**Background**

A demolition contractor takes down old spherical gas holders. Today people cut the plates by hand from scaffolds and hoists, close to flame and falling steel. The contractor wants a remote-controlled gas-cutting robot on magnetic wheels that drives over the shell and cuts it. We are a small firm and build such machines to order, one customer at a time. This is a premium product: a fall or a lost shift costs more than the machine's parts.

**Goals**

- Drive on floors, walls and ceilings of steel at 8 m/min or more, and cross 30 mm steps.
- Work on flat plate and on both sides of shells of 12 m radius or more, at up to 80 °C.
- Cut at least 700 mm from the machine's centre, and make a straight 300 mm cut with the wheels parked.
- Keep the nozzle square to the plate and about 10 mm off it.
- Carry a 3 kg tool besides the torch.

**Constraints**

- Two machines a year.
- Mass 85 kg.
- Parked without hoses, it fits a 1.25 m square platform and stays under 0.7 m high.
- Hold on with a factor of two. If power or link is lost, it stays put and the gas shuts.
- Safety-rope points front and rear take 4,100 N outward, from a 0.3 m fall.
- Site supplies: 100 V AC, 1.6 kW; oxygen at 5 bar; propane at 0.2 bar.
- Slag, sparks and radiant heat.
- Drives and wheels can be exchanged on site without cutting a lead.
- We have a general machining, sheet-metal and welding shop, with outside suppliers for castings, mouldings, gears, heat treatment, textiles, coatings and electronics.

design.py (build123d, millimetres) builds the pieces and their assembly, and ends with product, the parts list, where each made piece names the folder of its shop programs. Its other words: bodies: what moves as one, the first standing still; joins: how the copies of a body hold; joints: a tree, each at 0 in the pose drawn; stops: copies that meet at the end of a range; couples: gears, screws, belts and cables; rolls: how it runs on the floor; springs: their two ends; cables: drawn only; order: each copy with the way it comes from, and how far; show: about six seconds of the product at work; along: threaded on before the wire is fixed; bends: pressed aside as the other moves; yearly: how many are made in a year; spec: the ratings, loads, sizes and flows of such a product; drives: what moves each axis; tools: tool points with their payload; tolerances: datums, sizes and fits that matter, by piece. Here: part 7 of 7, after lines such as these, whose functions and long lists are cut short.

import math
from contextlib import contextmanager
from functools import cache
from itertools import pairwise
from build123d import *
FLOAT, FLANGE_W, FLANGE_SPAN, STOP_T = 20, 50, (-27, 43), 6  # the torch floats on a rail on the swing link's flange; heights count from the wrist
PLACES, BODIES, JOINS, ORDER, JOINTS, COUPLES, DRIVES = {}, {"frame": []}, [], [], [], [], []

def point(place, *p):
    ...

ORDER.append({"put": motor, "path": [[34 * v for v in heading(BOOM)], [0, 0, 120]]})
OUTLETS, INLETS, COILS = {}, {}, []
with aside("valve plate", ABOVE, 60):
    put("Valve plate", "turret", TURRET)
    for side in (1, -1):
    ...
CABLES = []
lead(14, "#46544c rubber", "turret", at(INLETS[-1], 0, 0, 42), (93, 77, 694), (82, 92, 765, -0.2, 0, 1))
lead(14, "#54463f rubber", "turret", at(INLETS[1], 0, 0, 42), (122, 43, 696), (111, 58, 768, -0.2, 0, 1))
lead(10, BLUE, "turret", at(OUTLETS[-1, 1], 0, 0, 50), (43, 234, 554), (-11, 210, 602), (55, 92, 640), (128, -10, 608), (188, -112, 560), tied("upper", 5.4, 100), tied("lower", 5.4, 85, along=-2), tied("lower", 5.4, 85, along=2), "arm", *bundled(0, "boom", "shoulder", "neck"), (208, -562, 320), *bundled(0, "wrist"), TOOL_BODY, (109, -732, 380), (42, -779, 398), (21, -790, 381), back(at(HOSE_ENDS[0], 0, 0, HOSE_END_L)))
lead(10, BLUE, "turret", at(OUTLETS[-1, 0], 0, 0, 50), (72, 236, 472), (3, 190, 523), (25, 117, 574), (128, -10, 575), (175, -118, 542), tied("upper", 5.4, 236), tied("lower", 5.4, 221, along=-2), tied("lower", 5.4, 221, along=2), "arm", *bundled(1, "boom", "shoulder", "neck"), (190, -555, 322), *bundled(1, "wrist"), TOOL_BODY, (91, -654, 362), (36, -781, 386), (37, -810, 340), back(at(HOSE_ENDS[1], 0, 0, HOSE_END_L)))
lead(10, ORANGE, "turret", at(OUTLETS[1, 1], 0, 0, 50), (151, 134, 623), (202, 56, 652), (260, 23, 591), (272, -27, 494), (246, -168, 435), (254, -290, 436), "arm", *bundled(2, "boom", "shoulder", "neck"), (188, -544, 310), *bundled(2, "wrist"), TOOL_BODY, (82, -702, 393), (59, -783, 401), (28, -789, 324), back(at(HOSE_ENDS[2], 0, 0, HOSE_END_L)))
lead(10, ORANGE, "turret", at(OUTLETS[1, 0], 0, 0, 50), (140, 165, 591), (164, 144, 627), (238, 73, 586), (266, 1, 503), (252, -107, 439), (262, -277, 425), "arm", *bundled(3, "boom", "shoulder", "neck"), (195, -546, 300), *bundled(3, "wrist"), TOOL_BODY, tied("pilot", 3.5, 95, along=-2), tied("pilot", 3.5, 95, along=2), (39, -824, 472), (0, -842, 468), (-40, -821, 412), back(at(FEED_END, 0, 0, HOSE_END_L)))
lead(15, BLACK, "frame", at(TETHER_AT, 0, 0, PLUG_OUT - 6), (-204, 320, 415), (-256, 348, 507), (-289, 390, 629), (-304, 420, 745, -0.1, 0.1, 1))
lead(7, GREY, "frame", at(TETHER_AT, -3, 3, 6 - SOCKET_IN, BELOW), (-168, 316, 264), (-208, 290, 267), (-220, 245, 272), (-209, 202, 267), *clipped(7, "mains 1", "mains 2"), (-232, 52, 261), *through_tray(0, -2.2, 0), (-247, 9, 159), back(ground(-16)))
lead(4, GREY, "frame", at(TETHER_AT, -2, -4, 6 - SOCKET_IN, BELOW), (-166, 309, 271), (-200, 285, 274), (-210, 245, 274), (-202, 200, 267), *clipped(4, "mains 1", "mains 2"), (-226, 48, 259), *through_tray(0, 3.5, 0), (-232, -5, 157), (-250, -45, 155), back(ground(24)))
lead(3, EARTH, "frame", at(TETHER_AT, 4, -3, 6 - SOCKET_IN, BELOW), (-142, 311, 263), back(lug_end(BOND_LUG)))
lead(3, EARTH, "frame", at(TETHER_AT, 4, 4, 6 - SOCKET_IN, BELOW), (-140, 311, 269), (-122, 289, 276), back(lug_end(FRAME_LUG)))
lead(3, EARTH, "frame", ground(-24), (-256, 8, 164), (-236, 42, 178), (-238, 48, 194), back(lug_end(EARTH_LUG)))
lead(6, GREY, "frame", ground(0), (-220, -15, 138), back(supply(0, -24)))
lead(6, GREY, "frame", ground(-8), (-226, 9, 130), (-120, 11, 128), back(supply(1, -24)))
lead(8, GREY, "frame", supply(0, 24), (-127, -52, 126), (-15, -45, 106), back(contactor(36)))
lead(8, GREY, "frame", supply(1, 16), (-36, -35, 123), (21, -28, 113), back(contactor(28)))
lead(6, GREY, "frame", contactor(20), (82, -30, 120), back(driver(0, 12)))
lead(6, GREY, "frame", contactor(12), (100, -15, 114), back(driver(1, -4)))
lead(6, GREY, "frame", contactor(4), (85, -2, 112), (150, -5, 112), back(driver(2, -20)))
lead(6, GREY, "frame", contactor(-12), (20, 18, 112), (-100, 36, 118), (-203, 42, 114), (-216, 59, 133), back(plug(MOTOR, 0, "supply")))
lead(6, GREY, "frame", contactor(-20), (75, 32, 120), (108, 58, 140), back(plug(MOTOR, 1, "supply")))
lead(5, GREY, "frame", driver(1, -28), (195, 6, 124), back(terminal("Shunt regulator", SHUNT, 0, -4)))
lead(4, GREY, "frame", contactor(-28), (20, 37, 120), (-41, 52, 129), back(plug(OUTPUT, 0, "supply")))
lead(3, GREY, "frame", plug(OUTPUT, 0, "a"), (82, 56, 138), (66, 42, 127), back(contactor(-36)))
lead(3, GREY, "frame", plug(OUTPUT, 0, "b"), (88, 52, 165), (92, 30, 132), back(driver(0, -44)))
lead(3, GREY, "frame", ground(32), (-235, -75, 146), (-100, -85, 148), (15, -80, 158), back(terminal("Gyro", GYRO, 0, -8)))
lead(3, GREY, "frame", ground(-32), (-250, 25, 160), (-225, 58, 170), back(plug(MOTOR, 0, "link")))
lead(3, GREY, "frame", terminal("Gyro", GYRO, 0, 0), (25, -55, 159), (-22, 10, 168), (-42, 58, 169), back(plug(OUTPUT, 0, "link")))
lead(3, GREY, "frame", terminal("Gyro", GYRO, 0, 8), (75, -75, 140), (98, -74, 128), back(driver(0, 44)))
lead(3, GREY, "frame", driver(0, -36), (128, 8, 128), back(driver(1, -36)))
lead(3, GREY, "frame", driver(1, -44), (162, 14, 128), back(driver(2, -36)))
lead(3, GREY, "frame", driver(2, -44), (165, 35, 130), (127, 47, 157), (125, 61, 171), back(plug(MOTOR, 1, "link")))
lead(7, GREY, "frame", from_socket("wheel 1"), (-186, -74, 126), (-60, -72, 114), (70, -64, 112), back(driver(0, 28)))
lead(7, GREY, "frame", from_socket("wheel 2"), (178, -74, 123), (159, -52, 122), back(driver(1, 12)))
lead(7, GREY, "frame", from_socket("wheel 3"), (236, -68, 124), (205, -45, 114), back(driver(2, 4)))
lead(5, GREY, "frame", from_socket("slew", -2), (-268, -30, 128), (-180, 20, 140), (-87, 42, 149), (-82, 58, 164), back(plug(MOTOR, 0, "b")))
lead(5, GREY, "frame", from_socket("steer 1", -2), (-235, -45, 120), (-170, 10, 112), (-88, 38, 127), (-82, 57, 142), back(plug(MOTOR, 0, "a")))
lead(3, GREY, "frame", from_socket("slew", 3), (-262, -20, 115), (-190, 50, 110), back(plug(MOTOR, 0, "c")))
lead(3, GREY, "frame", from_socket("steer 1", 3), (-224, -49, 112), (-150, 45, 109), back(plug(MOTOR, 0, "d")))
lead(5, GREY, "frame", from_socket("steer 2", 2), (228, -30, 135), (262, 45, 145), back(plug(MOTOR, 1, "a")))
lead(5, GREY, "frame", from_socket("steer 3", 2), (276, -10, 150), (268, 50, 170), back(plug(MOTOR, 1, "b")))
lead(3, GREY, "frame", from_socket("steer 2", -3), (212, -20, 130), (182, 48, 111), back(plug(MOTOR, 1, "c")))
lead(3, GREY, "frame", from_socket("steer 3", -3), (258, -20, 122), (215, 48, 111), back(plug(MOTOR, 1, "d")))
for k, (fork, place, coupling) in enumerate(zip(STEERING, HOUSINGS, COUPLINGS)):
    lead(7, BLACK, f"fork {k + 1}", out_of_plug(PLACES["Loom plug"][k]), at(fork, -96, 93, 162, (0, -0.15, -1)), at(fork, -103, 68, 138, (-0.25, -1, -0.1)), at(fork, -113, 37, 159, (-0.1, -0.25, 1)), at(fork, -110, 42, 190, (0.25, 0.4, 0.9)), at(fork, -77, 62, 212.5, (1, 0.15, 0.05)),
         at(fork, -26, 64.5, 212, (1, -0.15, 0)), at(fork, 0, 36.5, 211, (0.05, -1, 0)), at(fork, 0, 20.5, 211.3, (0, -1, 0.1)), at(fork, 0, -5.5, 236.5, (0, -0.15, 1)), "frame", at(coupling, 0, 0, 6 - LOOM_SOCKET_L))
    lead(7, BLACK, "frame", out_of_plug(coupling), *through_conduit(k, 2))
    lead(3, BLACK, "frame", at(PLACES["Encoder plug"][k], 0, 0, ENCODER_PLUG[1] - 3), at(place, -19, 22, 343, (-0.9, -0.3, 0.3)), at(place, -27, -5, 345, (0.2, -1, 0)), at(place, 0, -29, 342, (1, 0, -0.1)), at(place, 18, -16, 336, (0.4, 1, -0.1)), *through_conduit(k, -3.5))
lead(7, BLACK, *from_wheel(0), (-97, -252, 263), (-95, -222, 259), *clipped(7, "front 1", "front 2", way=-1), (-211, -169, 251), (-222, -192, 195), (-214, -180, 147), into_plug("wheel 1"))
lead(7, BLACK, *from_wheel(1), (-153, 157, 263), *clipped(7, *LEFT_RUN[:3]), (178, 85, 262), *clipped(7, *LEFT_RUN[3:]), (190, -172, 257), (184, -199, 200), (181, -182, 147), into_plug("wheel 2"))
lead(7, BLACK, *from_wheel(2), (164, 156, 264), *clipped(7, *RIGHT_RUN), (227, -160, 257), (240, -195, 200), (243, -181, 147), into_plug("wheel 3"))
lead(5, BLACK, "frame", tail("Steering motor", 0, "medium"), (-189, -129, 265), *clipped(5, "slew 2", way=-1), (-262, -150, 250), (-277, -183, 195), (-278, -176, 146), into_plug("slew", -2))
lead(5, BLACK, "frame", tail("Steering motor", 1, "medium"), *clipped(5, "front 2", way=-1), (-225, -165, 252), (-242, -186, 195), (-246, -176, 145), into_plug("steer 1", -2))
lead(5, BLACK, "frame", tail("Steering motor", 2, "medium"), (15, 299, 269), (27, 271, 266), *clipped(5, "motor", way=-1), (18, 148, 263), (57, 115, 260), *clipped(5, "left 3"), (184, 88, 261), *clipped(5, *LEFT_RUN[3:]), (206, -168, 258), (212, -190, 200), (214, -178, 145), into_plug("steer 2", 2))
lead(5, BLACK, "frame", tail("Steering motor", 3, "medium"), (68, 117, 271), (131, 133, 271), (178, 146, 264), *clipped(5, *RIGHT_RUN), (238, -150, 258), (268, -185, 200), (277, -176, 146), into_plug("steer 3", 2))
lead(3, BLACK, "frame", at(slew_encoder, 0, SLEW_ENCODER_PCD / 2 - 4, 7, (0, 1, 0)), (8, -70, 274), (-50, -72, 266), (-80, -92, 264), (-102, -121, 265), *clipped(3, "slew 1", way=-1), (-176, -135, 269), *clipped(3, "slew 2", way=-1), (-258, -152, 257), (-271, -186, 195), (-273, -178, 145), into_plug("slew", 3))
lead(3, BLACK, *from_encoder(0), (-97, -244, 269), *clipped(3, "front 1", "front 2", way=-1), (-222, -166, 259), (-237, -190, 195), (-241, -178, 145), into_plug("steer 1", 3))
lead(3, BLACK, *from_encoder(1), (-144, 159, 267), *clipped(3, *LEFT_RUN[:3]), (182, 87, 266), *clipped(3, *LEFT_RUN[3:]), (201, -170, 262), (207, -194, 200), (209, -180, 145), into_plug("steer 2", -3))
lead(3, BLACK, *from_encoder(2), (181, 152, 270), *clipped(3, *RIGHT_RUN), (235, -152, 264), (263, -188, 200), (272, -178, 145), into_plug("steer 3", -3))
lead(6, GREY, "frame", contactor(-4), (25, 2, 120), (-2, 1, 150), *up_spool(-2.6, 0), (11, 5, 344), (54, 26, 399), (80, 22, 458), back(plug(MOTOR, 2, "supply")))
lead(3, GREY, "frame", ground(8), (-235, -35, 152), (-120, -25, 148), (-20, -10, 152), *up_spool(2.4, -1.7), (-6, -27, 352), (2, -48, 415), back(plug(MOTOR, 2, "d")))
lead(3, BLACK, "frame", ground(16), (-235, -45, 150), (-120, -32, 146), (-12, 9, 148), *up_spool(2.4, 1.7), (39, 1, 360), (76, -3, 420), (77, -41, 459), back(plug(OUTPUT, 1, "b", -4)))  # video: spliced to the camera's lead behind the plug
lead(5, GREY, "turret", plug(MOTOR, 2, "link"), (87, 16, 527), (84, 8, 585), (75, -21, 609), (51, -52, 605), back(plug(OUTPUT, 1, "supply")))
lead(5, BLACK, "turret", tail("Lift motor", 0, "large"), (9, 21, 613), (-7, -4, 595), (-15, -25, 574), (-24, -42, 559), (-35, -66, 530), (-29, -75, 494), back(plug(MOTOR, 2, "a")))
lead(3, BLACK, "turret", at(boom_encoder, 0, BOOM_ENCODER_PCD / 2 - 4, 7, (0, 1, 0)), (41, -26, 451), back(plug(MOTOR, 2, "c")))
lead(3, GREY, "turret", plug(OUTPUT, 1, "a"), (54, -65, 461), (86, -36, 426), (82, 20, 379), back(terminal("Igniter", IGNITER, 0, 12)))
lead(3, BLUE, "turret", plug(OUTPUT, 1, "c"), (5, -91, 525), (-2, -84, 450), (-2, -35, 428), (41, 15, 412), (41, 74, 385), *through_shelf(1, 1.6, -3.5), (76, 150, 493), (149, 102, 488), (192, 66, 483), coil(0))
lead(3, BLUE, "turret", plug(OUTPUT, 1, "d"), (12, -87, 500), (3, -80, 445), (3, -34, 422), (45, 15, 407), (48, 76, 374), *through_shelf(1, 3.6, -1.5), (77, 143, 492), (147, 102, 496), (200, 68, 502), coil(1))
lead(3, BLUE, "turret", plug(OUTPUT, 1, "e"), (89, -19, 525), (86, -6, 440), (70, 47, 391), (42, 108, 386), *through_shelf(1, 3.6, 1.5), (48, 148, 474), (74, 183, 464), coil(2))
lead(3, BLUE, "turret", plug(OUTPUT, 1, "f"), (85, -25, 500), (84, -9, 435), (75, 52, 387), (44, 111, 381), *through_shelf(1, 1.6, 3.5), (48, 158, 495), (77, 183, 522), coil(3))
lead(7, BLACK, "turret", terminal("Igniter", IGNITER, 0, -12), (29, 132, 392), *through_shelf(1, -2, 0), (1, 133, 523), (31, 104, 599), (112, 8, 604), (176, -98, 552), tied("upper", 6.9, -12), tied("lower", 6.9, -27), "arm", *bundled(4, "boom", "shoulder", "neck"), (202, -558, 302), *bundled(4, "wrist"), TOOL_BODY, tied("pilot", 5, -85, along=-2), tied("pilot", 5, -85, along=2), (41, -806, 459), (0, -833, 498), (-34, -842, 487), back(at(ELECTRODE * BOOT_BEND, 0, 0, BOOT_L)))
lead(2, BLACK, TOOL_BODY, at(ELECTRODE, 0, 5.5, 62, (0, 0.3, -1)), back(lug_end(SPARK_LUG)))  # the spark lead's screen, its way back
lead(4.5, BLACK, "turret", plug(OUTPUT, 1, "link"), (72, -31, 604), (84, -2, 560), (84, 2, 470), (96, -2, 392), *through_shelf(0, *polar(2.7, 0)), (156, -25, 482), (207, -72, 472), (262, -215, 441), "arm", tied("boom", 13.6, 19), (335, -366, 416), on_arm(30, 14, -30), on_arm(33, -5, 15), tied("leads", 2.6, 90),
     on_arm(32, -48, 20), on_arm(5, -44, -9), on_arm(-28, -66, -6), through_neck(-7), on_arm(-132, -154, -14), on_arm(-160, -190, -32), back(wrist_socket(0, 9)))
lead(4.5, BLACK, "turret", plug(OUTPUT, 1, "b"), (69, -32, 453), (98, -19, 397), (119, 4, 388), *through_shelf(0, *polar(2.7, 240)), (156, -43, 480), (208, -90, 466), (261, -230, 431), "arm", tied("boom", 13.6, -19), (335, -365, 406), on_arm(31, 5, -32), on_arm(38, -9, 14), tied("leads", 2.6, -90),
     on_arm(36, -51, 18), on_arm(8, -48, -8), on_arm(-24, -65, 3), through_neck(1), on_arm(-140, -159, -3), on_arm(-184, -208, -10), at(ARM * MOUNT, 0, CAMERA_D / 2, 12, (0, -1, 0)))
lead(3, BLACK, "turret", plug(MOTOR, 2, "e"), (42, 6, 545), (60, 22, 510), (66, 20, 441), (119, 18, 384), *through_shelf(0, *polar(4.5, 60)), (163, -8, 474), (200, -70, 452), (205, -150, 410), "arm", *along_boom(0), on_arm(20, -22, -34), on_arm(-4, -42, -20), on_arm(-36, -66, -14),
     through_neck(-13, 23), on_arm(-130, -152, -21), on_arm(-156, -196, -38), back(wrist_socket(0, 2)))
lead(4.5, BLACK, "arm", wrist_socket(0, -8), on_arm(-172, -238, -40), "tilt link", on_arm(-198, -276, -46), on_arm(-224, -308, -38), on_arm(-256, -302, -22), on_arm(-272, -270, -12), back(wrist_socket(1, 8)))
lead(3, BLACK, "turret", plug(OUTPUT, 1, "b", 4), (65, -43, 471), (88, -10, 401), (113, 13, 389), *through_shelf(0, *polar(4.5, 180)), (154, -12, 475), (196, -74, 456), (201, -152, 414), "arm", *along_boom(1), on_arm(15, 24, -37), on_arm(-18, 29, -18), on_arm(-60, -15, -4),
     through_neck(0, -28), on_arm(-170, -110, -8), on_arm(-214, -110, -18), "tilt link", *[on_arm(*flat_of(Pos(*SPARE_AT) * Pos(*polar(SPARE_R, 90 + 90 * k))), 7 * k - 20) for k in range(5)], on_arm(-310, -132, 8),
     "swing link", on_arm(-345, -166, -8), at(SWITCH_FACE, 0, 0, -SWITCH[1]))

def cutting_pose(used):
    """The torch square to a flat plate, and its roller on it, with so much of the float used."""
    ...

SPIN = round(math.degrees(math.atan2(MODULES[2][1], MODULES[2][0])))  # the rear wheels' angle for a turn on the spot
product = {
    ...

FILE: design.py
    # Rails
    #   100 V AC, 16 A: tether, from the earth-leakage breaker on the ground, through the socket on the deck to the terminal block and both power supplies, each with its own fuse.
    #   Earth: from the socket to a screw on the chassis, to a stud on the shell's frame and, by the terminal block, to a stud on the box.
    #   24 V, 25 A, wheels: power supply 1, through one pole of the contactor and three 15 A fuses, to the wheel drivers (8 A each, 16 A peak; together they are held to the supply's 40 A); the shunt regulator burns off the 115 W of a descent.
    #   24 V, 25 A, joints: power supply 2, through the other pole and three 15 A fuses, to motor board 1 (6.4 A, 12 A peak), motor board 2 (the same) and, up the spool, the turret's boards and the wrist (6.6 A, 13.4 A peak).
    #     In all 20 A of the supply's 25, and 38 A of its 40 at the peak; the supply plugs bear 16 A. The controllers hold both supplies together to 54 A.
    #   24 V, 1 A, control: power supply 2, through a 2 A fuse ahead of the contactor's poles, to output board 1.
    #   5 V, 0.5 A: a converter on each board, for its logic and its encoders.
    #   RS-485: tether, terminal block, gyro, wheel drivers and all boards; between the turret's boards it rides in the supply cables. Cables that carry only the bus leave a plug's first pin empty.
    #   Video: a coaxial lead of its own, from the camera's plug down the spool to the terminal block and the tether.
    # Loads and sensors
    #   Wheel motors 1 to 3, each with brake and encoder: wheel drivers 1 to 3. Each has a laced loom, 7 across, of three 1.5 mm2 FEP cores (1.9), a brake pair (1.2 each) and a screened encoder lead (3), in three lengths:
    #     from the plug on the motor up the steering shaft; from the coupling under the cap through the conduit; and from the socket in the deck to the box. A steering encoder's lead plugs in at the encoder, and shares that socket.
    #   Slew motor and steering motor 1 (3.2 A, 6 A peak): motor board 1, b and a; their absolute encoders on c and d.
    #   Steering motors 2 and 3: motor board 2, a and b; their absolute encoders on c and d. Every lead of the body has its keyed plug on the front of the box.
    #   Lift motor (3.2 A, 6 A peak): motor board 3, a; the boom's encoder on c.
    #   Nozzle tilt and swing actuators (1 A, 3 A peak), each with its own driver, brake and encoder: 24 V from output board 2's link, the bus from motor board 3, e; one lead carries both on from the tilt to the swing.
    #   Slew, steering and lift have no brakes: their worms lock.
    #   Contactor coil: output board 1, a. Wheel drivers' enable, which lets them lift the brakes: output board 1, b. Every output has a 500 mA fuse of its own.
    #   Igniter and its flame signal: output board 2, a; the spark comes back by its lead's screen. Camera, and the float's switch on the same plug's input: b. Pilot, fuel, cutting and heating oxygen valves (0.25 A each): c to f.
    #   The tilt sets the torch square to the plate. The lift goes down until the roller has used half of the float, and follows the switch's edge; gas flows to the torch only while the pilot's flame is sensed.
    # Stop: the button on the operator's console breaks the 100 V; a lost link drops the contactor. Either way the drives die, the brakes of wheels and wrist close and the valves shut.
    "cables": CABLES,
    "order": ORDER,
    "show": [
        {"move": {"lift": 20, "nozzle tilt": 15, "nozzle swing": -35}, "seconds": 0.8},
        {"move": {"slew": 60, "roll": 150, "nozzle swing": 10}, "seconds": 1.4},
        {"move": {**cutting_pose(0), "nozzle swing": 0}, "seconds": 0.8},
        {"move": cutting_pose(FLOAT / 2), "seconds": 0.3},
        {"move": {"roll": 500}, "seconds": 1.6, "steady": True},
        {"move": {"lift": 32, "slew": 0, "nozzle tilt": 0, "nozzle swing": 0, "float": 0, "steer 1": 90, "steer 2": -SPIN, "steer 3": SPIN}, "seconds": 1.4},
    ],
    "spec": {
        "grams": 85000, "volts": 100, "watts": 1600, "hot": {"Nozzle-1": 300, "Burner head-1": 300, "Pilot block-1": 150, "Pilot mixer-1": 80},
        "loads": [{"on": "Shackle pin-1", "newtons": 4100, "way": [0, -1, 0]}],  # the safety rope stops a fall of 0.3 m
        "flows": [{"of": gas, "bar": bar, "in": point(INLETS[side], 0, 0, 38), "out": point(OUTLETS[side, row], 0, 0, 46), "bore": 4} for gas, bar, side in (("oxygen", 5, -1), ("propane", 0.2, 1)) for row in (0, 1)],
    },
}
